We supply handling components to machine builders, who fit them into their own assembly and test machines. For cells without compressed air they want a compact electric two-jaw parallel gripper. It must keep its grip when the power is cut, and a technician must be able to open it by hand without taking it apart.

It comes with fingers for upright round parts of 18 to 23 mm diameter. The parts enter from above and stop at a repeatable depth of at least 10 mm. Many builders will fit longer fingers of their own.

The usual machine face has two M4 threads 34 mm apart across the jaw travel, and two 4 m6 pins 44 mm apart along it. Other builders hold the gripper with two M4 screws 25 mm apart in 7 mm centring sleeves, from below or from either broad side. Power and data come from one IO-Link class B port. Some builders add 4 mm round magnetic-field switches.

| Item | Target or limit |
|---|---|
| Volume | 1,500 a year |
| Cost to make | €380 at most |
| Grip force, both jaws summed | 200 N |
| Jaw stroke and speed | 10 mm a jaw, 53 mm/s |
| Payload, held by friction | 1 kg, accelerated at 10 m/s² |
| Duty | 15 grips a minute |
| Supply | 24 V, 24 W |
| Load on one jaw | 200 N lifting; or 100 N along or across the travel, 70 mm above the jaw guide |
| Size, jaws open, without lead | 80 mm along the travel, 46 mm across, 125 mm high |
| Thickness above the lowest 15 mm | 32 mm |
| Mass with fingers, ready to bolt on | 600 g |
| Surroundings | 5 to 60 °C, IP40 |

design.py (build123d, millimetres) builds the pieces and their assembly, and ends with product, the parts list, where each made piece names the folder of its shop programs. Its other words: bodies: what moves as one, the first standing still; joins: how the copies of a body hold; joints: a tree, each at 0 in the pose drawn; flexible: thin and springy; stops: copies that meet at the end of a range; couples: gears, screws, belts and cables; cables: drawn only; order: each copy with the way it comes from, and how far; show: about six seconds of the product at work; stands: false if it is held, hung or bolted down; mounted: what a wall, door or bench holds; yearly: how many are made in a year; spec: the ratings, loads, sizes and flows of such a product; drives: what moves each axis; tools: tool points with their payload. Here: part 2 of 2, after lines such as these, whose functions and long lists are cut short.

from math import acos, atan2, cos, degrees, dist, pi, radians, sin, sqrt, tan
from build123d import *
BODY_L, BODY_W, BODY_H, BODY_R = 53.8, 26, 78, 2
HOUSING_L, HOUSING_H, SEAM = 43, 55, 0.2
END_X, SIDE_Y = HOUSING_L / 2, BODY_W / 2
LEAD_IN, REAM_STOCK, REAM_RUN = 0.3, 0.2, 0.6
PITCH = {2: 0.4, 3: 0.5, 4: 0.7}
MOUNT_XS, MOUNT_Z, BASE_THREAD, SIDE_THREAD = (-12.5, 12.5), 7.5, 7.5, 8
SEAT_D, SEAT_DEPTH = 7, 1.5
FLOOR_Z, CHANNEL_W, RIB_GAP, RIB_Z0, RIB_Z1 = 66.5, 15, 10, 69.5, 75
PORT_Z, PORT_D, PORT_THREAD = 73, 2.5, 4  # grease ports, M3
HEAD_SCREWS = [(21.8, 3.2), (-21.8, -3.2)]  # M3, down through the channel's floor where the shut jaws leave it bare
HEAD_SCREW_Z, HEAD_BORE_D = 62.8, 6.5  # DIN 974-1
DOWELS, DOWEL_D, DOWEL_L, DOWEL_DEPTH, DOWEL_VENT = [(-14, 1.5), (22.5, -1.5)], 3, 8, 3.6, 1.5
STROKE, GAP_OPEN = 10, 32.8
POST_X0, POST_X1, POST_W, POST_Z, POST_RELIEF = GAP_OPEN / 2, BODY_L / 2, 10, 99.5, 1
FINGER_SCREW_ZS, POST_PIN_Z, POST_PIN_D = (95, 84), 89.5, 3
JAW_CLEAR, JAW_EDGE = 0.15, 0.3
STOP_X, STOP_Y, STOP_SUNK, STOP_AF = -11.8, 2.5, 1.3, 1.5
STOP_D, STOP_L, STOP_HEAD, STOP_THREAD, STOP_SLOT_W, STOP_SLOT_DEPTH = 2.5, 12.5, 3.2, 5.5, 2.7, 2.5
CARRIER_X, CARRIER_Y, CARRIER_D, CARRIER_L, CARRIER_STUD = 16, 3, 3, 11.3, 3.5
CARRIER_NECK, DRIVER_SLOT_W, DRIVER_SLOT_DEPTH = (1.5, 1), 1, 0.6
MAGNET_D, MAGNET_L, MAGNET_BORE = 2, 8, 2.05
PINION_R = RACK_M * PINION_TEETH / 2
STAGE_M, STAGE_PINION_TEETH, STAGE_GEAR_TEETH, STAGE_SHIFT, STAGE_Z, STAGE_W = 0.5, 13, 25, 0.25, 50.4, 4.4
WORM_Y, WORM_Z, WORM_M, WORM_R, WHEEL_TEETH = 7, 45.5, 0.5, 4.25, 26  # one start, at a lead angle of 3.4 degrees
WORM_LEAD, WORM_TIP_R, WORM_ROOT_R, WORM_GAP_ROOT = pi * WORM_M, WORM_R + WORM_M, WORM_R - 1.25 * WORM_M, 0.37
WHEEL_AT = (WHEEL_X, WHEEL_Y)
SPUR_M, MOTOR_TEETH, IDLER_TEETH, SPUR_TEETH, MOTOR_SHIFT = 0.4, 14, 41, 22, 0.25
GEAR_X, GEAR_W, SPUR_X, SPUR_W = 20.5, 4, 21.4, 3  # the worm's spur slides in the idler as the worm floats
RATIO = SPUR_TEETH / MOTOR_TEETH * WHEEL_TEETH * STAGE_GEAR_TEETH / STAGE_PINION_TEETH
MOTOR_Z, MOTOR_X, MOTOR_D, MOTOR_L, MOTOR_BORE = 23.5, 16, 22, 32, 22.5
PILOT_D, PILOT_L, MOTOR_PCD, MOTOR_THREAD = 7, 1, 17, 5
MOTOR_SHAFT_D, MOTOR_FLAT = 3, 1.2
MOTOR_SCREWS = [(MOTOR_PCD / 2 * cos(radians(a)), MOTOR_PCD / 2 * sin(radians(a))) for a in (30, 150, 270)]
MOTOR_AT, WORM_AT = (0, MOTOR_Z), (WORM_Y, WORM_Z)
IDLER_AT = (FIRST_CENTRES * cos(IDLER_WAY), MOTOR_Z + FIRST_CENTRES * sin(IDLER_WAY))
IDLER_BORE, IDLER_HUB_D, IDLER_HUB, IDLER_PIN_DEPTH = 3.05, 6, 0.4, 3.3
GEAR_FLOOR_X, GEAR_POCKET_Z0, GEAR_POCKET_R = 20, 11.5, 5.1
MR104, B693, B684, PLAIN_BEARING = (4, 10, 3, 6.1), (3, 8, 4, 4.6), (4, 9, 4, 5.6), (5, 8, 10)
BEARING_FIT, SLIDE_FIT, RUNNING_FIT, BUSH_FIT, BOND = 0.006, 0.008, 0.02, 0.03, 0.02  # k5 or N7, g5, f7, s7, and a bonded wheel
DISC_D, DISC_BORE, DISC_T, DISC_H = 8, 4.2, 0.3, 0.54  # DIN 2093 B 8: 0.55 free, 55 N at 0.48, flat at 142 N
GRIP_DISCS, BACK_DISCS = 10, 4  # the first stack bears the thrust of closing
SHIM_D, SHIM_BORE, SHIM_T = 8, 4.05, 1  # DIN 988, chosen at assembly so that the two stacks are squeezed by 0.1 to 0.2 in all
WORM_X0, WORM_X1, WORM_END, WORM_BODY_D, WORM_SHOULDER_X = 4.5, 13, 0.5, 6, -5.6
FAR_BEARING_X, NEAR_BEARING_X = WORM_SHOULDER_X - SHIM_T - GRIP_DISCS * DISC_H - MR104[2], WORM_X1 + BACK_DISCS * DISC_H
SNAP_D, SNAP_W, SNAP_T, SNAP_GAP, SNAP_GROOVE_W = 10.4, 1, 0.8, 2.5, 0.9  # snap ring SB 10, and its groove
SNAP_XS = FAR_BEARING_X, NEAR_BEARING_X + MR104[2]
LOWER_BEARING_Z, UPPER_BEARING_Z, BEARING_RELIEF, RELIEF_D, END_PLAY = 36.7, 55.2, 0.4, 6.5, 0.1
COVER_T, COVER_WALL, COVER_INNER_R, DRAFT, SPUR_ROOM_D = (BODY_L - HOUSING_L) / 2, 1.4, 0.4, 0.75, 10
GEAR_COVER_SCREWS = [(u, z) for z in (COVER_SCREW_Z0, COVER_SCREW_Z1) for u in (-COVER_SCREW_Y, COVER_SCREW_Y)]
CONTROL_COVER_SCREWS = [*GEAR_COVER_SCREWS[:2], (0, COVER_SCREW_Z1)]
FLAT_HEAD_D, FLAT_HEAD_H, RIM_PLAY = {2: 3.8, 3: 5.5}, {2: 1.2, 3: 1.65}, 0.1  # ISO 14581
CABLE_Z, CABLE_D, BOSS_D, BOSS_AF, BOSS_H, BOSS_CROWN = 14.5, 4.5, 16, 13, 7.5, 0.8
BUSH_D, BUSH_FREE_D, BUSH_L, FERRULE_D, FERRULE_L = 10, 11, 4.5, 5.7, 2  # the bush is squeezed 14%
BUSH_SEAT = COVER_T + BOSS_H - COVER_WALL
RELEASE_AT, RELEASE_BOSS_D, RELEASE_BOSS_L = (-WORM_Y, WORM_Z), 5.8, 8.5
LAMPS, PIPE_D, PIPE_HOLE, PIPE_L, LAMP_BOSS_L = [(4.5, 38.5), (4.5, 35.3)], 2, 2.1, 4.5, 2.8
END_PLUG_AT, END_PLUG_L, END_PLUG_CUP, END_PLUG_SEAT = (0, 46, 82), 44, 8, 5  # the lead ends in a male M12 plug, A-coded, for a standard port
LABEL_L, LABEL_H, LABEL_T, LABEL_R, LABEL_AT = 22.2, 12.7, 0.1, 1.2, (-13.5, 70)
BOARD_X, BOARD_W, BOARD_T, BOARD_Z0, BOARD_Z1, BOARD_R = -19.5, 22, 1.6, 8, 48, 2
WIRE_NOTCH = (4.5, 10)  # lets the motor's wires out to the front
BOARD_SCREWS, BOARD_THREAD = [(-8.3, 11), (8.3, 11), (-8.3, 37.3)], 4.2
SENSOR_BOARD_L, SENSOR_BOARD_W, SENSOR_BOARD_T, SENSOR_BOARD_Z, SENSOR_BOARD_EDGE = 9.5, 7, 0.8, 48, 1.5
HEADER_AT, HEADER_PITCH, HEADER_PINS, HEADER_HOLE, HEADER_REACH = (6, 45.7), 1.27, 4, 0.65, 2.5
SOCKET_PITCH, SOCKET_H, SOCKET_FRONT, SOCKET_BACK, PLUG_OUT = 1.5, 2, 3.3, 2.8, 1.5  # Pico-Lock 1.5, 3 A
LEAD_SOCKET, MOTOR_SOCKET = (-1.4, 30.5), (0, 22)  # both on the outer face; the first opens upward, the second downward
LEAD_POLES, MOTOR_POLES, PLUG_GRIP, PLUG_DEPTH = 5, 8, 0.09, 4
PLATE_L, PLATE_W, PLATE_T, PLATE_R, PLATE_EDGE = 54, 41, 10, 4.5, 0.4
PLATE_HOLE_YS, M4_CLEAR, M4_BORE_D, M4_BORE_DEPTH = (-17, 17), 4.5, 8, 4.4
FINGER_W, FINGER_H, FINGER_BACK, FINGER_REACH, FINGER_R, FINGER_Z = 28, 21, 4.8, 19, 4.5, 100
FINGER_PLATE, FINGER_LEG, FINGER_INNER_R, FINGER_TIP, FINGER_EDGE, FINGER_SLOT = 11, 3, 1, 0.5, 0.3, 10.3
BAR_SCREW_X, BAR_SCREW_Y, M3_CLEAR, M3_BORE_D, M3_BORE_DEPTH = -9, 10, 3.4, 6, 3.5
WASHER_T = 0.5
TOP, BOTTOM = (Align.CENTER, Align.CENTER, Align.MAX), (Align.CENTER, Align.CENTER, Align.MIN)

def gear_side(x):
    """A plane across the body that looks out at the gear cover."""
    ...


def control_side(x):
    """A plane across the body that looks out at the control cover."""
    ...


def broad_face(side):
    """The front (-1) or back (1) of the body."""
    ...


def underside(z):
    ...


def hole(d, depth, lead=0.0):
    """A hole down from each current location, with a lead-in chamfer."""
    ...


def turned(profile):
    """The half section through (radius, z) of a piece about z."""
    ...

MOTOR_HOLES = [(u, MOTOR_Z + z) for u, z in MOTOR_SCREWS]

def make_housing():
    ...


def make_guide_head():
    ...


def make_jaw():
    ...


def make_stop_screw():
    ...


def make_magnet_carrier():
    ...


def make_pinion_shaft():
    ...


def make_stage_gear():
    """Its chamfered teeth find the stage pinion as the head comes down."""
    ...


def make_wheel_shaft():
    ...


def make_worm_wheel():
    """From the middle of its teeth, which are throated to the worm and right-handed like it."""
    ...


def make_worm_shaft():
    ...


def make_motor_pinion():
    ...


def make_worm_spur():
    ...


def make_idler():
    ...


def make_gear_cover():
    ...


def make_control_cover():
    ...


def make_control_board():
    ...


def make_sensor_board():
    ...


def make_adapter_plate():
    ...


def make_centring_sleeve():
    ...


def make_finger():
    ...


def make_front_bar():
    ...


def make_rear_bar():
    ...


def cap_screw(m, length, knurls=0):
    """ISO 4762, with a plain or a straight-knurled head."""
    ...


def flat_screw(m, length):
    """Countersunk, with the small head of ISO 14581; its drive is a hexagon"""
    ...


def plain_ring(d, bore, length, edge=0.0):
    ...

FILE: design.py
def bearing_rings(bore, outside, width, inner):
    return plain_ring(outside, inner + 0.4, width, 0.1), plain_ring(inner, bore, width)


def disc_stack(count):
    """Disc springs laid face to face as they sit, with a narrow rim at each end; they are drawn as one piece"""
    inner, outer, land = DISC_BORE / 2, DISC_D / 2, 0.2
    with BuildPart() as stack:
        for k in range(count):
            low, high = (k * DISC_H, (k + 1) * DISC_H)[::-1 if k % 2 else 1]
            thick = DISC_T if high > low else -DISC_T
            revolve(turned([(inner, low), (inner + land, low), (outer, high - thick), (outer, high), (outer - land, high), (inner, low + thick)]), Axis.Z)
    return stack.part


def make_snap_ring():
    with BuildPart() as ring:
        with BuildSketch():
            Circle(SNAP_D / 2)
            Circle(SNAP_D / 2 - SNAP_W, mode=Mode.SUBTRACT)
            Rectangle(SNAP_D, SNAP_GAP, align=(Align.MIN, Align.CENTER), mode=Mode.SUBTRACT)
        extrude(amount=SNAP_T)
    return ring.part


ROTOR_D, ROTOR_END = 10, 5


def make_motor_stator():
    """From its flange face, shaft toward +z."""
    with BuildPart() as stator:
        Cylinder(MOTOR_D / 2, MOTOR_L, align=TOP)
        chamfer(stator.edges().filter_by(GeomType.CIRCLE), LEAD_IN)
        Cylinder(PILOT_D / 2 - 0.01, PILOT_L, align=BOTTOM)
        with Locations((0, 0, PILOT_L)):
            hole(MOTOR_SHAFT_D + 0.06, PILOT_L + MOTOR_L - 1)
        with Locations((0, 0, -ROTOR_END)):
            hole(ROTOR_D + 0.6, MOTOR_L - 2 * ROTOR_END)
        with Locations(MOTOR_SCREWS):
            hole(2, MOTOR_THREAD)
    return stator.part


def make_motor_rotor():
    end = GEAR_X + GEAR_W - MOTOR_X
    with BuildPart() as rotor:
        with Locations((0, 0, end)):
            Cylinder(MOTOR_SHAFT_D / 2, end + MOTOR_L - 2, align=TOP)
        chamfer(rotor.edges().sort_by(Axis.Z)[-1], SEAM)
        with Locations((0, 0, -ROTOR_END - 0.1)):
            Cylinder(ROTOR_D / 2, MOTOR_L - 2 * ROTOR_END - 0.2, align=TOP)
        with Locations((MOTOR_FLAT, 0, end)):
            Box(MOTOR_SHAFT_D, MOTOR_SHAFT_D, GEAR_W, align=(Align.MIN, Align.CENTER, Align.MAX), mode=Mode.SUBTRACT)
    return rotor.part


def plug_width(poles):
    return SOCKET_PITCH * poles + 1.5


def wire_socket(poles):
    """Side entry, on z = 0, its mouth toward -y; a rib keys the plug."""
    with BuildPart() as socket:
        with Locations((0, -SOCKET_FRONT, 0)):
            Box(plug_width(poles) + 2.2, SOCKET_FRONT + SOCKET_BACK, SOCKET_H, align=(Align.CENTER, Align.MIN, Align.MIN))
        with Locations((0, -SOCKET_FRONT, SOCKET_H / 2)):
            Box(plug_width(poles), PLUG_DEPTH, SOCKET_H - 0.5, align=(Align.CENTER, Align.MIN, Align.CENTER), mode=Mode.SUBTRACT)
        with Locations((plug_width(poles) / 2, -SOCKET_FRONT, SOCKET_H - 0.25)):
            Box(0.5, PLUG_DEPTH, 0.5, align=(Align.MAX, Align.MIN, Align.MAX))
    return socket.part


def wire_plug(poles):
    """As it sits in its socket."""
    with BuildPart() as plug:
        with Locations((0, -SOCKET_FRONT - PLUG_OUT, SOCKET_H / 2)):
            Box(plug_width(poles) + PLUG_GRIP, PLUG_DEPTH + PLUG_OUT, SOCKET_H - 0.5, align=(Align.CENTER, Align.MIN, Align.CENTER))
        with Locations((plug_width(poles) / 2, -SOCKET_FRONT - PLUG_OUT, SOCKET_H - 0.25)):
            Box(1, PLUG_DEPTH + PLUG_OUT, 0.5, align=(Align.CENTER, Align.MIN, Align.MAX), mode=Mode.SUBTRACT)
    return plug.part


def make_end_plug():
    """From its rear face: a moulded grip, a knurled M12 ring, and five pins in a keyed cup; it is drawn as one piece."""
    grip, knurl, thread = 10 / 2, 14.5 / 2, 12 / 2
    with BuildPart() as plug:
        revolve(turned([(0, 0), (grip - 1.5, 0), (grip, 12), (grip, 24), (knurl, 24), (knurl, 34), (thread, 34),
                        (thread, END_PLUG_L - 0.5), (thread - 0.5, END_PLUG_L), (0, END_PLUG_L)]), Axis.Z)
        with BuildSketch(Plane.XY.offset(25)), PolarLocations(knurl, 24):
            Rectangle(0.8, 0.8, rotation=45)
        extrude(amount=10, mode=Mode.SUBTRACT)
        with Locations((0, 0, END_PLUG_L)):
            hole(8.6, END_PLUG_CUP)
        with Locations(underside(0)):
            hole(CABLE_D + 0.1, END_PLUG_SEAT)
        with Locations((0, 0, END_PLUG_L - END_PLUG_CUP - 1)):
            Cylinder(1 / 2, END_PLUG_CUP, align=BOTTOM)
            with GridLocations(3.5, 3.5, 2, 2):
                Cylinder(1 / 2, END_PLUG_CUP, align=BOTTOM)
            with Locations((0, 8.6 / 2)):
                Box(1, 1.2, END_PLUG_CUP, align=BOTTOM)
    return plug.part


def make_pin_header():
    """Right-angle header: its body lies under the control board, and its pins rise through the sensor board."""
    pin, rise = 0.4, SENSOR_BOARD_Z + SENSOR_BOARD_T + 0.6 - HEADER_AT[1]
    with BuildPart() as header:
        Box(HEADER_PINS * HEADER_PITCH, 2, 1, align=TOP)
        with GridLocations(HEADER_PITCH, 0, HEADER_PINS, 1), Locations((0, -pin / 2, -HEADER_REACH - pin / 2)):
            Box(pin, pin, HEADER_REACH + BOARD_T + 1, align=(Align.CENTER, Align.MIN, Align.MIN))
            Box(pin, rise, pin, align=(Align.CENTER, Align.MIN, Align.MIN))
    return header.part


def make_label():
    with BuildPart() as label:
        with BuildSketch():
            RectangleRounded(LABEL_L, LABEL_H, LABEL_R)
        extrude(amount=LABEL_T)
    return label.part


# ---- places

BASE = Location((0, 0, PLATE_T))
RIGHT, LEFT = BASE, BASE * Rot(0, 0, 180)


def on_gear_side(x, at=(0, 0), turn=0):
    return BASE * Location(gear_side(x)) * Location((*at, 0), turn)


def on_control_side(x, at=(0, 0), turn=0):
    return BASE * Location(control_side(x)) * Location((*at, 0), turn)


def upright(z, at=(0, 0), turn=0):
    return BASE * Location((*at, z), turn)


def meshed(at, teeth, other_at, other_teeth, other_turn):
    """The turn at which a spur wheel's gap takes the other wheel's tooth."""
    way = degrees(atan2(at[1] - other_at[1], at[0] - other_at[0]))
    return way + 180 + 180 / teeth + (way - other_turn) * other_teeth / teeth


PINION_TURN = 90  # a tooth of the pinion stands in each rack
WHEEL_TURN = meshed(WHEEL_AT, STAGE_PINION_TEETH, (0, 0), STAGE_GEAR_TEETH, PINION_TURN)
WORM_TURN = (WHEEL_TURN - 90) * WHEEL_TEETH % 360
IDLER_TURN = meshed(IDLER_AT, IDLER_TEETH, WORM_AT, SPUR_TEETH, WORM_TURN)
MOTOR_TURN = meshed(MOTOR_AT, MOTOR_TEETH, IDLER_AT, IDLER_TEETH, IDLER_TURN)
FINGER_AT = Location((POST_X1, 0, FINGER_Z))
POST_SCREWS = [side * Location(gear_side(POST_X1)) * Pos(0, z) for side in (RIGHT, LEFT) for z in FINGER_SCREW_ZS]
BAR_PLACES = [RIGHT * FINGER_AT * Pos(BAR_SCREW_X, side * BAR_SCREW_Y) for side in (-1, 1)]
LEAD_SOCKET_AT = on_control_side(BOARD_X - BOARD_T, LEAD_SOCKET, 180)
MOTOR_SOCKET_AT = on_control_side(BOARD_X - BOARD_T, MOTOR_SOCKET)
END_PLUG = Location(END_PLUG_AT, (0, 90, 0))

if __name__ == "__main__":
    jaw, carrier, finger, sleeve = make_jaw(), make_magnet_carrier(), make_finger(), make_centring_sleeve()
    outer_684, inner_684 = bearing_rings(*B684)
    outer_693, inner_693 = bearing_rings(*B693)
    outer_104, inner_104 = bearing_rings(*MR104)
    dowel, magnet, stop_screw = plain_ring(DOWEL_D, 0, DOWEL_L, LEAD_IN), plain_ring(MAGNET_D, 0, MAGNET_L, 0.15), make_stop_screw()
    washer, light_pipe = plain_ring(7, 4.3, WASHER_T), plain_ring(PIPE_D, 0, PIPE_L, 0.15)
    m4_screw, m3_screw, board_screw, snap_ring = cap_screw(4, 12, 28), cap_screw(3, 12), cap_screw(2, 5), make_snap_ring()
    cover_screw, short_screw = flat_screw(2, 10), flat_screw(2, 8)
    worm_bearings = [on_gear_side(x, WORM_AT) for x in (FAR_BEARING_X, NEAR_BEARING_X)]
    wheel_bearings = [upright(z, WHEEL_AT) for z in (LOWER_BEARING_Z, UPPER_BEARING_Z)]
    carriers = [side * Pos(CARRIER_X, CARRIER_Y, FLOOR_Z + JAW_CLEAR) for side in (RIGHT, LEFT)]
    assembly = Compound(children=[
        BASE * make_housing(),  # Housing-1
        upright(HOUSING_H) * make_guide_head(),  # Guide head-1
        *[upright(HOUSING_H - DOWEL_DEPTH, at) * dowel for at in DOWELS],  # Dowel
        *[upright(HEAD_SCREW_Z, at) * m3_screw for at in HEAD_SCREWS],  # Head screw
        *[side * Pos(0, 0, FLOOR_Z) * jaw for side in (RIGHT, LEFT)],  # Jaw
        *[side * Pos(STOP_X, STOP_Y, BODY_H - STOP_SUNK) * stop_screw for side in (RIGHT, LEFT)],  # Stop screw
        *[place * carrier for place in carriers],  # Magnet carrier
        *[place * Pos(0, 0, DRIVER_SLOT_DEPTH - CARRIER_L) * magnet for place in carriers],  # Magnet
        upright(0, turn=PINION_TURN) * make_pinion_shaft(),  # Pinion shaft-1
        upright(HOUSING_H) * plain_ring(PLAIN_BEARING[1] + BUSH_FIT, *PLAIN_BEARING[::2], LEAD_IN),  # Pinion bush-1
        upright(STAGE_Z, turn=PINION_TURN) * make_stage_gear(),  # Stage gear-1
        upright(LOWER_BEARING_Z) * outer_684,  # Bearing outer-1
        upright(LOWER_BEARING_Z) * inner_684,  # Bearing inner-1
        upright(0, WHEEL_AT, WHEEL_TURN) * make_wheel_shaft(),  # Wheel shaft-1
        upright(WORM_Z, WHEEL_AT, WHEEL_TURN) * make_worm_wheel(),  # Worm wheel-1
        *[place * outer_693 for place in wheel_bearings],  # Wheel bearing outer
        *[place * inner_693 for place in wheel_bearings],  # Wheel bearing inner
        on_gear_side(0, WORM_AT, WORM_TURN) * make_worm_shaft(),  # Worm shaft-1
        on_gear_side(FAR_BEARING_X + MR104[2], WORM_AT) * disc_stack(GRIP_DISCS),  # Grip spring-1
        on_gear_side(WORM_SHOULDER_X - SHIM_T, WORM_AT) * plain_ring(SHIM_D, SHIM_BORE, SHIM_T),  # Shim-1
        on_gear_side(WORM_X1, WORM_AT) * disc_stack(BACK_DISCS),  # Back spring-1
        *[place * outer_104 for place in worm_bearings],  # Worm bearing outer
        *[place * inner_104 for place in worm_bearings],  # Worm bearing inner
        *[on_gear_side(x, WORM_AT) * snap_ring for x in (SNAP_XS[0] - SNAP_T, SNAP_XS[1])],  # Snap ring
        on_gear_side(SPUR_X, WORM_AT, WORM_TURN) * make_worm_spur(),  # Worm spur-1
        on_gear_side(GEAR_X, IDLER_AT, IDLER_TURN) * make_idler(),  # Idler-1
        on_gear_side(GEAR_FLOOR_X - IDLER_PIN_DEPTH, IDLER_AT) * dowel,  # Idler pin-1
        on_gear_side(GEAR_X, MOTOR_AT, MOTOR_TURN) * make_motor_pinion(),  # Motor pinion-1
        on_gear_side(MOTOR_X, MOTOR_AT) * make_motor_stator(),  # Motor stator-1
        on_gear_side(MOTOR_X, MOTOR_AT, MOTOR_TURN) * make_motor_rotor(),  # Motor rotor-1
        *[on_gear_side(GEAR_FLOOR_X, at) * short_screw for at in MOTOR_HOLES],  # Motor screw
        on_gear_side(END_X) * make_gear_cover(),  # Gear cover-1
        on_control_side(-END_X) * make_control_cover(),  # Control cover-1
        *[on_gear_side(BODY_L / 2, at) * cover_screw for at in GEAR_COVER_SCREWS],  # Cover screw
        *[on_control_side(-BODY_L / 2, at) * cover_screw for at in CONTROL_COVER_SCREWS[:2]],  # Cover screw
        on_control_side(-BODY_L / 2, CONTROL_COVER_SCREWS[2]) * short_screw,  # Short cover screw-1
        on_control_side(-BODY_L / 2, RELEASE_AT) * flat_screw(3, 8),  # Release plug-1
        *[on_control_side(PIPE_L - BODY_L / 2, at) * light_pipe for at in LAMPS],  # Light pipe
        on_control_side(BUSH_L - END_X - BUSH_SEAT, (0, CABLE_Z)) * plain_ring(BUSH_FREE_D, CABLE_D, BUSH_L, 0.5),  # Cable bush-1
        on_control_side(BUSH_L + FERRULE_L - END_X - BUSH_SEAT, (0, CABLE_Z)) * plain_ring(FERRULE_D, CABLE_D, FERRULE_L),  # Cable ferrule-1
        on_control_side(BOARD_X) * make_control_board(),  # Control board-1
        *[on_control_side(BOARD_X - BOARD_T, at) * board_screw for at in BOARD_SCREWS],  # Board screw
        LEAD_SOCKET_AT * wire_socket(LEAD_POLES),  # Lead socket-1
        LEAD_SOCKET_AT * wire_plug(LEAD_POLES),  # Lead plug-1
        MOTOR_SOCKET_AT * wire_socket(MOTOR_POLES),  # Motor socket-1
        MOTOR_SOCKET_AT * wire_plug(MOTOR_POLES),  # Motor plug-1
        BASE * END_PLUG * make_end_plug(),  # End plug-1
        on_control_side(BOARD_X, HEADER_AT) * make_pin_header(),  # Pin header-1
        upright(SENSOR_BOARD_Z, (BOARD_X + HEADER_REACH, -HEADER_AT[0]), -90) * make_sensor_board(),  # Sensor board-1
        BASE * Location(broad_face(-1)) * Pos(*LABEL_AT) * make_label(),  # Type label-1
        Location() * make_adapter_plate(),  # Adapter plate-1
        *[upright(-SEAT_DEPTH, (x, 0)) * sleeve for x in MOUNT_XS],  # Centring sleeve
        *[Location((x, 0, M4_BORE_DEPTH), (180, 0, 0)) * m4_screw for x in MOUNT_XS],  # Plate screw
        *[place * Pos(0, 0, -SEAT_DEPTH) * sleeve for place in POST_SCREWS],  # Centring sleeve
        *[side * FINGER_AT * finger for side in (RIGHT, LEFT)],  # Finger
        *[place * Pos(0, 0, FINGER_BACK) * washer for place in POST_SCREWS],  # Safety washer
        *[place * Pos(0, 0, FINGER_BACK + WASHER_T) * m4_screw for place in POST_SCREWS],  # Finger screw
        BAR_PLACES[0] * Pos(0, 0, -FINGER_PLATE) * make_front_bar(),  # Front bar-1
        BAR_PLACES[1] * Pos(0, 0, -FINGER_PLATE) * make_rear_bar(),  # Rear bar-1
        *[place * Pos(0, 0, -M3_BORE_DEPTH) * m3_screw for place in BAR_PLACES],  # Bar screw
    ])


# ---- the product

def copies(name, *numbers):
    return [f"{name}-{n}" for n in numbers]


def point(x, y, z):
    """A point given over the gripper's base."""
    return [x, y, PLATE_T + z]


def cable(d, colour, points, headings=(), part=slice(None)):
    """A fixed cable, or a part of it, through points over the gripper's base; after its given headings it heads from neighbour to neighbour."""
    ways = [Vector(points[min(k + 1, len(points) - 1)]) - Vector(points[max(k - 1, 0)]) for k in range(len(points))]
    ways[:len(headings)] = map(Vector, headings)
    return {"d": d, "finish": colour, "through": [["body", point(*p), list(w.normalized())] for p, w in zip(points, ways)][part]}


def motor_wire(colour, place):
    """Down the motor's back, round the board's lower edge, and up into the plug on its outer face."""
    back, plug, y = MOTOR_X - MOTOR_L - 0.4, BOARD_X - BOARD_T - SOCKET_H / 2, -0.9 * place
    x, z, r = BOARD_X - BOARD_T, WIRE_NOTCH[1] + 0.5, 2.8
    points = [(back, y, MOTOR_Z), (x + r, y, z), (x, y, z - r), (x - r, y, z), (plug, -SOCKET_PITCH * place, MOTOR_SOCKET[1] - PLUG_BACK)]
    return cable(0.8, f"{colour} plastic", points, [MINUS_Z, MINUS_Z, MINUS_X, Z, Z])


def lead_core(colour, place):
    """Up beside the sockets and over into the plug: a service loop of 35 or more, so that the cover can be held aside."""
    up, plug, aside = -END_X - COVER_T + COVER_WALL + 0.8, BOARD_X - BOARD_T - SOCKET_H / 2, 6
    y, z = SOCKET_PITCH * place - LEAD_SOCKET[0], LEAD_SOCKET[1] + PLUG_BACK
    over = ((up + plug) / 2, y + aside / 2, z + aside / 2 + 0.6 * (2 + place))
    points = [(JACKET_X, 0.7 * place, CABLE_Z), (up, 1.1 * place + 1, CABLE_Z + 4.5), (up, y + aside, z), over, (plug, y, z)]
    return cable(1.1, f"{colour} plastic", points, [X, (0, 0.4, 1), Z, (plug - up, -aside, 0), MINUS_Z])


def male(m, length):
    return [{"male": True, "d": m, "pitch": PITCH[m], "from": [0, 0, -FLAT_HEAD_H[m]], "to": [0, 0, -length]}]


def made(folder, material, finish, **more):
    return {"folder": folder, "material": material, "finish": finish, **more}


def put(names, way=None, travel=20, **more):
    return {"put": names if isinstance(names, list) else [names], **({"from": way, "travel": travel} if way else {}), **more}


X, Y, Z, MINUS_X, MINUS_Y, MINUS_Z = [1, 0, 0], [0, 1, 0], [0, 0, 1], [-1, 0, 0], [0, -1, 0], [0, 0, -1]
ALUMINIUM, GEAR_STEEL, BLACK = "aluminium 6061-T6", "case-hardening steel 16MnCr5", "#17141a anodised aluminium"
MOTOR = "brushless DC servomotor 22 x 32, 4-pole, 24 V 18 W, 15 mNm/A, 2.7 ohm, 15 mNm rated, with Hall sensors"
RATED_TORQUE, PEAK_TORQUE = 15, 39  # mNm; the peak takes 2.6 A in the winding, and 22 W of the supply's 24 when it is hot
EFFICIENCY = 0.2  # as the worm comes to rest, at a friction of 0.15: worm 0.267, spur train 0.89, spur stage 0.97, guides 0.9
JAW_FORCE_PER_TORQUE = RATIO * EFFICIENCY / PINION_R
PLUG_BACK = SOCKET_FRONT + PLUG_OUT
JACKET_X = BUSH_L + FERRULE_L - END_X - BUSH_SEAT
LEAD_PATH = [(JACKET_X, 0, CABLE_Z), (-33, 0, CABLE_Z), (-41.8, 2.5, 23), (-43.8, 7, 35.5), (-44, 10.5, 49), (-44, 15, 63), (-41.5, 23, 73), (-33, 33, 80), (-20, 43, 82), (-9, 46, 82), END_PLUG_AT, (END_PLUG_AT[0] + END_PLUG_SEAT - 0.5, *END_PLUG_AT[1:])]
CORES = ["brown", "black", "blue", "grey", "white"]  # L+, C/Q, L-, N24, P24: pins 1, 4, 3, 5 and 2 of the M12 plug
MOTOR_WIRES = ["brown", "orange", "yellow", "red", "black", "green", "blue", "grey"]

product = {
    "name": "Electric two-jaw parallel gripper, 10 mm a jaw, 200 N, IO-Link",
    "yearly": 1500,
    "pieces": {
        "Housing": made("housing", ALUMINIUM, BLACK),
        "Guide head": made("guide_head", ALUMINIUM, BLACK),
        "Gear cover": made("gear_cover", "PC-ABS", "#1e1c20 plastic"),
        "Control cover": made("control_cover", "PC-ABS", "#d4d4d2 plastic"),
        "Jaw": made("jaw", "stainless steel 420", "stainless steel"),

        "Stop screw": made("stop_screw", "alloy steel 42CrMo4", "zinc steel", threads=[{"male": True, "d": 3, "pitch": PITCH[3], "from": [0, 0, -STOP_HEAD], "to": [0, 0, 0]}]),
        "Magnet carrier": made("magnet_carrier", ALUMINIUM, BLACK,
                               threads=[{"male": True, "d": 2, "pitch": PITCH[2], "from": [0, 0, CARRIER_NECK[1]], "to": [0, 0, CARRIER_STUD]}]),
        "Pinion shaft": made("pinion_shaft", GEAR_STEEL, "steel"),
        "Stage gear": made("stage_gear", GEAR_STEEL, "steel"),
        "Wheel shaft": made("wheel_shaft", GEAR_STEEL, "steel"),
        "Worm wheel": made("worm_wheel", "phosphor bronze", "bronze"),
        "Worm shaft": made("worm_shaft", GEAR_STEEL, "steel"),
        "Worm spur": made("worm_spur", "steel C45", "blackened steel"),
        "Motor pinion": made("motor_pinion", "steel C45", "blackened steel"),
        "Idler": made("idler", "acetal (POM)", "black plastic"),
        "Control board": made("control_board", "FR4", "green plastic"),
        "Sensor board": made("sensor_board", "FR4", "green plastic"),
        "Adapter plate": made("adapter_plate", ALUMINIUM, "aluminium"),
        "Centring sleeve": made("centring_sleeve", "stainless steel 303", "stainless steel"),
        "Finger": made("finger", "stainless steel 420", "stainless steel"),
        "Front bar": made("front_bar", ALUMINIUM, BLACK),
        "Rear bar": made("rear_bar", ALUMINIUM, BLACK),
        "Motor stator": {"bought": MOTOR, "finish": "stainless steel", "material": "steel", "grams": 51,
                         "threads": [{"male": False, "d": 2, "pitch": PITCH[2], "from": [u, v, 0], "to": [u, v, -MOTOR_THREAD]} for u, v in MOTOR_SCREWS]},
        "Motor rotor": {"bought": MOTOR, "finish": "steel", "material": "steel", "grams": 14},
        "Bearing outer": {"bought": "BEARING 684"},
        "Bearing inner": {"bought": "BEARING 684"},
        "Wheel bearing outer": {"bought": "ball bearing 693, 3 x 8 x 4", "finish": "steel", "material": "bearing steel 100Cr6", "grams": 0.6},
        "Wheel bearing inner": {"bought": "ball bearing 693, 3 x 8 x 4", "finish": "steel", "material": "bearing steel 100Cr6", "grams": 0.25},
        "Worm bearing outer": {"bought": "ball bearing MR104, 4 x 10 x 3", "finish": "steel", "material": "bearing steel 100Cr6", "grams": 0.7},
        "Worm bearing inner": {"bought": "ball bearing MR104, 4 x 10 x 3", "finish": "steel", "material": "bearing steel 100Cr6", "grams": 0.35},
        "Pinion bush": {"bought": "sintered bronze bush ISO 2795, 5 x 8 x 10, oil-filled", "finish": "bronze", "material": "sintered bronze", "grams": 2},
        "Grip spring": {"bought": "stack of 10 disc springs DIN 2093 B 8, 8 x 4.2, free length 5.5", "finish": "blackened steel", "material": "spring steel", "grams": 0.86},
        "Back spring": {"bought": "stack of 4 disc springs DIN 2093 B 8, 8 x 4.2, free length 2.2", "finish": "blackened steel", "material": "spring steel", "grams": 0.34},
        "Shim": {"bought": "shim washer DIN 988, 4 x 8 x 1", "finish": "steel", "material": "spring steel", "grams": 0.29},
        "Snap ring": {"bought": "snap ring SB 10 for a bore", "finish": "blackened steel", "material": "spring steel", "grams": 0.17, "flexible": True},
        "Dowel": {"bought": "ISO2338 3x8"},
        "Idler pin": {"bought": "ISO2338 3x8"},
        "Magnet": {"bought": "MAGNET 2x8"},
        "Head screw": {"bought": "ISO4762 M3x12"},
        "Board screw": {"bought": "ISO4762 M2x5"},
        "Plate screw": {"bought": "ISO4762 M4x12", "finish": "stainless steel"},
        "Finger screw": {"bought": "ISO4762 M4x12", "finish": "stainless steel"},
        "Bar screw": {"bought": "ISO4762 M3x12", "finish": "stainless steel"},
        "Safety washer": {"bought": "safety washer S4, 4.3 x 7 x 0.5", "finish": "stainless steel", "material": "stainless steel", "grams": 0.1},
        "Cover screw": {"bought": "countersunk screw ISO 14581 M2 x 10", "finish": "stainless steel", "material": "stainless steel", "grams": 0.27, "threads": male(2, 10)},
        "Short cover screw": {"bought": "countersunk screw ISO 14581 M2 x 8", "finish": "stainless steel", "material": "stainless steel", "grams": 0.22, "threads": male(2, 8)},
        "Motor screw": {"bought": "countersunk screw ISO 14581 M2 x 8", "finish": "stainless steel", "material": "stainless steel", "grams": 0.22, "threads": male(2, 8)},
        "Release plug": {"bought": "countersunk screw ISO 14581 M3 x 8", "finish": "stainless steel", "material": "stainless steel", "grams": 0.5, "threads": male(3, 8)},
        "Light pipe": {"bought": "light pipe 2 x 4.5", "finish": "clear", "material": "PC", "grams": 0.02},
        "Cable bush": {"bought": "rubber cable grommet 4.5 x 11 x 4.5", "finish": "black rubber", "material": "rubber NBR", "grams": 0.4},
        "Cable ferrule": {"bought": "crimp ferrule 4.5 x 2, strain relief", "finish": "brass", "material": "brass", "grams": 0.16},
        "Lead socket": {"bought": "Pico-Lock 1.5 socket, 5-pole, 3 A", "finish": "black plastic", "material": "PA6", "grams": 0.2},
        "Lead plug": {"bought": "Pico-Lock 1.5 plug, 5-pole, 3 A", "finish": "white plastic", "material": "PA6", "grams": 0.1},
        "Motor socket": {"bought": "Pico-Lock 1.5 socket, 8-pole, 3 A", "finish": "black plastic", "material": "PA6", "grams": 0.3},
        "Motor plug": {"bought": "Pico-Lock 1.5 plug, 8-pole, 3 A", "finish": "white plastic", "material": "PA6", "grams": 0.15},
        "End plug": {"bought": "M12 plug, male, 5-pole, A-coded, moulded on the lead", "finish": "black plastic", "material": "PA6", "grams": 12},
        "Pin header": {"bought": "right-angle pin header 1.27, 4-pole, 1 A", "finish": "black plastic", "material": "brass", "grams": 0.1},
        "Type label": {"bought": "self-adhesive polyester label 22.2 x 12.7", "finish": "white plastic", "material": "PET", "grams": 0.04},
    },
    "bodies": {
        "body": ["Housing-1"],
        "right jaw": ["Jaw-1", "Stop screw-1", "Magnet carrier-1", "Magnet-1", "Finger-1", "Front bar-1", "Rear bar-1", *copies("Bar screw", 1, 2),
                      *copies("Centring sleeve", 3, 4), *copies("Safety washer", 1, 2), *copies("Finger screw", 1, 2)],
        "left jaw": ["Jaw-2", "Stop screw-2", "Magnet carrier-2", "Magnet-2", "Finger-2",
                     *copies("Centring sleeve", 5, 6), *copies("Safety washer", 3, 4), *copies("Finger screw", 3, 4)],
        "pinion": ["Pinion shaft-1", "Stage gear-1", "Bearing inner-1"],
        "wheel": ["Wheel shaft-1", "Worm wheel-1", *copies("Wheel bearing inner", 1, 2)],
        "worm": ["Worm shaft-1", "Worm spur-1", "Shim-1", "Grip spring-1", "Back spring-1", *copies("Worm bearing inner", 1, 2)],
        "idler": ["Idler-1"],
        "rotor": ["Motor rotor-1", "Motor pinion-1"],
    },
    "joins": [
        *[[part, "Housing-1", "press"] for part in ("Dowel-1", "Dowel-2", "Idler pin-1", "Bearing outer-1")],
        *[[part, "Guide head-1", "press"] for part in ("Pinion bush-1", "Wheel bearing outer-2")],
        ["Wheel bearing inner-1", "Wheel shaft-1", "press"],
        *[[ring, "Housing-1", "snap"] for ring in copies("Snap ring", 1, 2)],
        ["Motor pinion-1", "Motor rotor-1", "glue"],
        ["Worm spur-1", "Worm shaft-1", "glue"],
        ["Worm wheel-1", "Wheel shaft-1", "glue"],
        ["Stage gear-1", "Pinion shaft-1", "glue"],
        *[[f"Stop screw-{n}", f"Jaw-{n}", "glue"] for n in (1, 2)],
        *[[f"Magnet-{n}", f"Magnet carrier-{n}", "glue"] for n in (1, 2)],
        *[[pipe, "Control cover-1", "glue"] for pipe in copies("Light pipe", 1, 2)],
        ["Cable bush-1", "Control cover-1", "press"],
        *[[part, "Control board-1", "solder"] for part in ("Lead socket-1", "Motor socket-1", "Pin header-1")],
        ["Sensor board-1", "Pin header-1", "solder"],
        ["Lead plug-1", "Lead socket-1", "press"],
        ["Motor plug-1", "Motor socket-1", "press"],
        ["Type label-1", "Guide head-1", "glue"],
    ],
    "joints": [
        {"name": "grip", "type": "slide", "on": "body", "moves": "right jaw", "at": point(0, CHANNEL_W / 4, PORT_Z), "axis": MINUS_X, "range": [0, STROKE]},
        {"name": "left jaw", "type": "slide", "on": "body", "moves": "left jaw", "at": point(0, -CHANNEL_W / 4, PORT_Z), "axis": X, "range": [0, STROKE]},
        {"name": "pinion", "type": "hinge", "on": "body", "moves": "pinion", "at": point(0, 0, HOUSING_H), "axis": Z},
        {"name": "wheel", "type": "hinge", "on": "body", "moves": "wheel", "at": point(*WHEEL_AT, WORM_Z), "axis": Z},
        {"name": "worm", "type": "hinge", "on": "body", "moves": "worm", "at": point(0, *WORM_AT), "axis": X},
        {"name": "idler", "type": "hinge", "on": "body", "moves": "idler", "at": point(GEAR_X, *IDLER_AT), "axis": X},
        {"name": "rotor", "type": "hinge", "on": "body", "moves": "rotor", "at": point(0, *MOTOR_AT), "axis": X},
    ],
    "couples": [
        {"follows": "pinion", "drive": "grip", "ratio": degrees(1 / PINION_R), "between": ["Pinion shaft-1", "Jaw-1"]},
        {"follows": "left jaw", "drive": "pinion", "ratio": radians(PINION_R), "between": ["Jaw-2", "Pinion shaft-1"]},
        {"follows": "wheel", "drive": "pinion", "ratio": -STAGE_GEAR_TEETH / STAGE_PINION_TEETH, "between": ["Wheel shaft-1", "Stage gear-1"]},
        {"follows": "worm", "drive": "wheel", "ratio": WHEEL_TEETH, "between": ["Worm shaft-1", "Worm wheel-1"]},
        {"follows": "idler", "drive": "worm", "ratio": -SPUR_TEETH / IDLER_TEETH, "between": ["Idler-1", "Worm spur-1"]},
        {"follows": "rotor", "drive": "idler", "ratio": -IDLER_TEETH / MOTOR_TEETH, "between": ["Motor pinion-1", "Idler-1"]},
    ],
    # The stops are those of the bare jaws; these fingers, empty, meet tip to tip after 7.9 of the stroke
    "stops": [{"joint": joint, "at": at, "between": [f"Stop screw-{n}", "Guide head-1"]} for n, joint in ((1, "grip"), (2, "left jaw")) for at in (0, STROKE)],
    # Newtons of both jaws summed; the worm holds without a brake. Before a taught part and before each end the controller slows,
    # to 15 mm/s at the highest force and to 3 mm/s at the lowest
    "drives": [{"joint": "grip", "by": ["Motor stator-1", "Motor rotor-1"], "rated": round(RATED_TORQUE * JAW_FORCE_PER_TORQUE), "peak": round(PEAK_TORQUE * JAW_FORCE_PER_TORQUE), "speed": 53}],
    # It works bolted to a robot or a machine, by the two M4 holes and the two dowel holes of its adapter plate
    "stands": False, "mounted": ["Adapter plate-1"],
    "tools": [{"on": "Finger-1", "at": point(0, 0, FINGER_Z - FINGER_PLATE / 2), "payload_kg": 1}],
    # Rails, all from the five-core lead (0.25 mm2, IO-Link class B), which ends in the lead plug on J1:
    #   actuator 24 V, 1 A (white, grey): fuse F1, reverse switch Q1, which lets braking energy back, surge clamp D1 (38 V),
    #   bridge U1 (8 A peak, limited to 2.6 A), motor plug on J2, three phases
    #   actuator 3.3 V, 0.01 A from U5: the motor's three Hall sensors (five wires to J2), which commutate the bridge, and isolator U7
    #   logic 24 V, 0.05 A (brown, blue): diode D2, IO-Link transceiver U3 (black core) and step-down converter U4
    #   logic 3.3 V, 0.012 A from U4: controller U2, memory U6, isolator U7, lamps, and the jaw position sensor (pin header on J3)
    # The two 24 V rails share no copper: U7 alone carries wake, speed, way and current limit out, and the motor's pulses and faults back.
    # There is no brake. The machine's stop circuit cuts the actuator rail, and the worm and its springs keep the grip.
    "cables": [
        cable(CABLE_D, "black rubber", LEAD_PATH, [MINUS_X, MINUS_X]),
        cable(CABLE_D + 0.8, "black rubber", LEAD_PATH, part=slice(4, 6)),  # shrink sleeve
        *[lead_core(colour, k) for k, colour in enumerate(CORES, -2)],
        *[motor_wire(colour, k - (MOTOR_POLES - 1) / 2) for k, colour in enumerate(MOTOR_WIRES)],
    ],
    # Worm, open bearings, spring stacks, gears, idler pin, racks and guides go in with a PAO grease, NLGI 2, that suits bronze and plastics
    "order": [
        put("Housing-1"),
        put(["Bearing outer-1", "Bearing inner-1"], Z, 25),
        put(copies("Dowel", 1, 2), Z, 10),
        {"group": "wheel set", "steps": [put("Wheel shaft-1"), put("Worm wheel-1", MINUS_Z, 15), put(["Wheel bearing outer-1", "Wheel bearing inner-1"], MINUS_Z, 6)]},
        put("@wheel set", Z, 22),
        put("Worm shaft-1", X, 42, lead=WORM_LEAD, at=point(0, *WORM_AT)),
        put("Back spring-1", X, 15),
        put(["Worm bearing outer-2", "Worm bearing inner-2"], X, 12),
        put("Snap ring-2", X, 10),
        put("Shim-1", MINUS_X, 22),
        put("Grip spring-1", MINUS_X, 22),
        put(["Worm bearing outer-1", "Worm bearing inner-1"], MINUS_X, 16),
        put("Snap ring-1", MINUS_X, 12),
        *[{"group": f"magnet {n}", "steps": [put(f"Magnet carrier-{n}"), put(f"Magnet-{n}", MINUS_Z, 10)]} for n in (1, 2)],
        # The pinion goes in free to turn, with both jaws open on their stops, which times them
        {"group": "head", "steps": [put("Guide head-1"), put(["Wheel bearing outer-2", "Wheel bearing inner-2"], MINUS_Z, 6),
                                    put("Jaw-1", X, 50), put("Jaw-2", MINUS_X, 50), put(copies("Stop screw", 1, 2), Z, 15),
                                    put("Pinion shaft-1", MINUS_Z, 22), put("Pinion bush-1", MINUS_Z, 30),
                                    put("@magnet 1", MINUS_Z, 18), put("@magnet 2", MINUS_Z, 18), put("Stage gear-1", MINUS_Z, 20)]},
        # The head meets only sliding fits, and any tooth of the stage gear will do. Then the release key shuts the jaws
        put("@head", Z, 22),
        put(copies("Head screw", 1, 2), Z, 30, aside={f"{name}-{n}": [way * STROKE, 0, 0] for n, way in ((1, -1), (2, 1)) for name in ("Jaw", "Stop screw", "Magnet carrier", "Magnet")}),
        {"group": "motor", "steps": [put(["Motor stator-1", "Motor rotor-1"]), put("Motor pinion-1", X, 8)]},
        put("@motor", MINUS_X, 55),
        put(copies("Motor screw", 1, 2, 3), X, 12),
        put("Worm spur-1", X, 10),
        put("Idler pin-1", X, 10),
        put("Idler-1", X, 10),
        put("Gear cover-1", X, 10),
        put(copies("Cover screw", 1, 2, 3, 4), X, 12),
        {"group": "boards", "steps": [put("Control board-1"), put(["Lead socket-1", "Motor socket-1"], MINUS_X, 5), put("Pin header-1", X, 6), put("Sensor board-1", Z, 5)]},
        put("@boards", MINUS_X, 22),
        put(copies("Board screw", 1, 2, 3), MINUS_X, 10),
        put("Motor plug-1", path=[[0, 0, -PLUG_DEPTH - 0.1], [-10, 0, 0]]),
        put("End plug-1", X, 8),  # comes moulded on the lead
        # Cover and bush are threaded on the lead before ferrule and plug are crimped on, and hang beside the board as it is plugged in
        put("Lead plug-1", path=[[0, 0, PLUG_DEPTH + 0.1], [-10, 0, 0]]),
        {"group": "control cover", "steps": [put("Control cover-1"), put(copies("Light pipe", 1, 2), MINUS_X, 6), put("Cable bush-1", X, 14), put("Cable ferrule-1", X, 10)]},
        put("@control cover", MINUS_X, 12),
        put([*copies("Cover screw", 5, 6), "Short cover screw-1", "Release plug-1"], MINUS_X, 12),
        put("Type label-1", MINUS_Y, 5),
        put(copies("Centring sleeve", 1, 2), MINUS_Z, 5),
        put("Adapter plate-1", MINUS_Z, 5),
        put(copies("Plate screw", 1, 2), MINUS_Z, 18),
        put(copies("Centring sleeve", 3, 4), X, 5),
        put(copies("Centring sleeve", 5, 6), MINUS_X, 5),
        put("Finger-1", X, 22),
        put("Finger-2", MINUS_X, 22),
        put(copies("Safety washer", 1, 2), X, 5),
        put(copies("Safety washer", 3, 4), MINUS_X, 5),
        put(copies("Finger screw", 1, 2), X, 14),
        put(copies("Finger screw", 3, 4), MINUS_X, 14),
        put("Front bar-1", MINUS_Y, 12),
        put("Rear bar-1", Y, 12),
        put(copies("Bar screw", 1, 2), Z, 18),
    ],
    "show": [{"move": {"grip": 7.5}, "seconds": 1.5}, {"light": True, "seconds": 0.8}, {"move": {"grip": 0}, "seconds": 1.2},
             {"move": {"grip": 5}, "seconds": 1}, {"move": {"grip": 7.5}, "seconds": 0.6}, {"move": {"grip": 0}, "seconds": 1}],
    "spec": {
        "grams": 520, "volts": 24, "watts": 24, "ip": 40, "celsius": [5, 60], "ambient": 60,
        "loads": [{"on": "Finger-1", "newtons": 100, "way": X}, {"on": "Finger-2", "newtons": 100, "way": MINUS_X}, {"on": "Jaw-1", "newtons": 200, "way": Z},
                  # The guide's rated moments of 7 Nm, at the end of a long finger
                  *[{"on": "Jaw-1", "newtons": 100, "way": way, "at": point((POST_X0 + POST_X1) / 2, 0, PORT_Z + 70)} for way in (X, Y)]],
    },
}
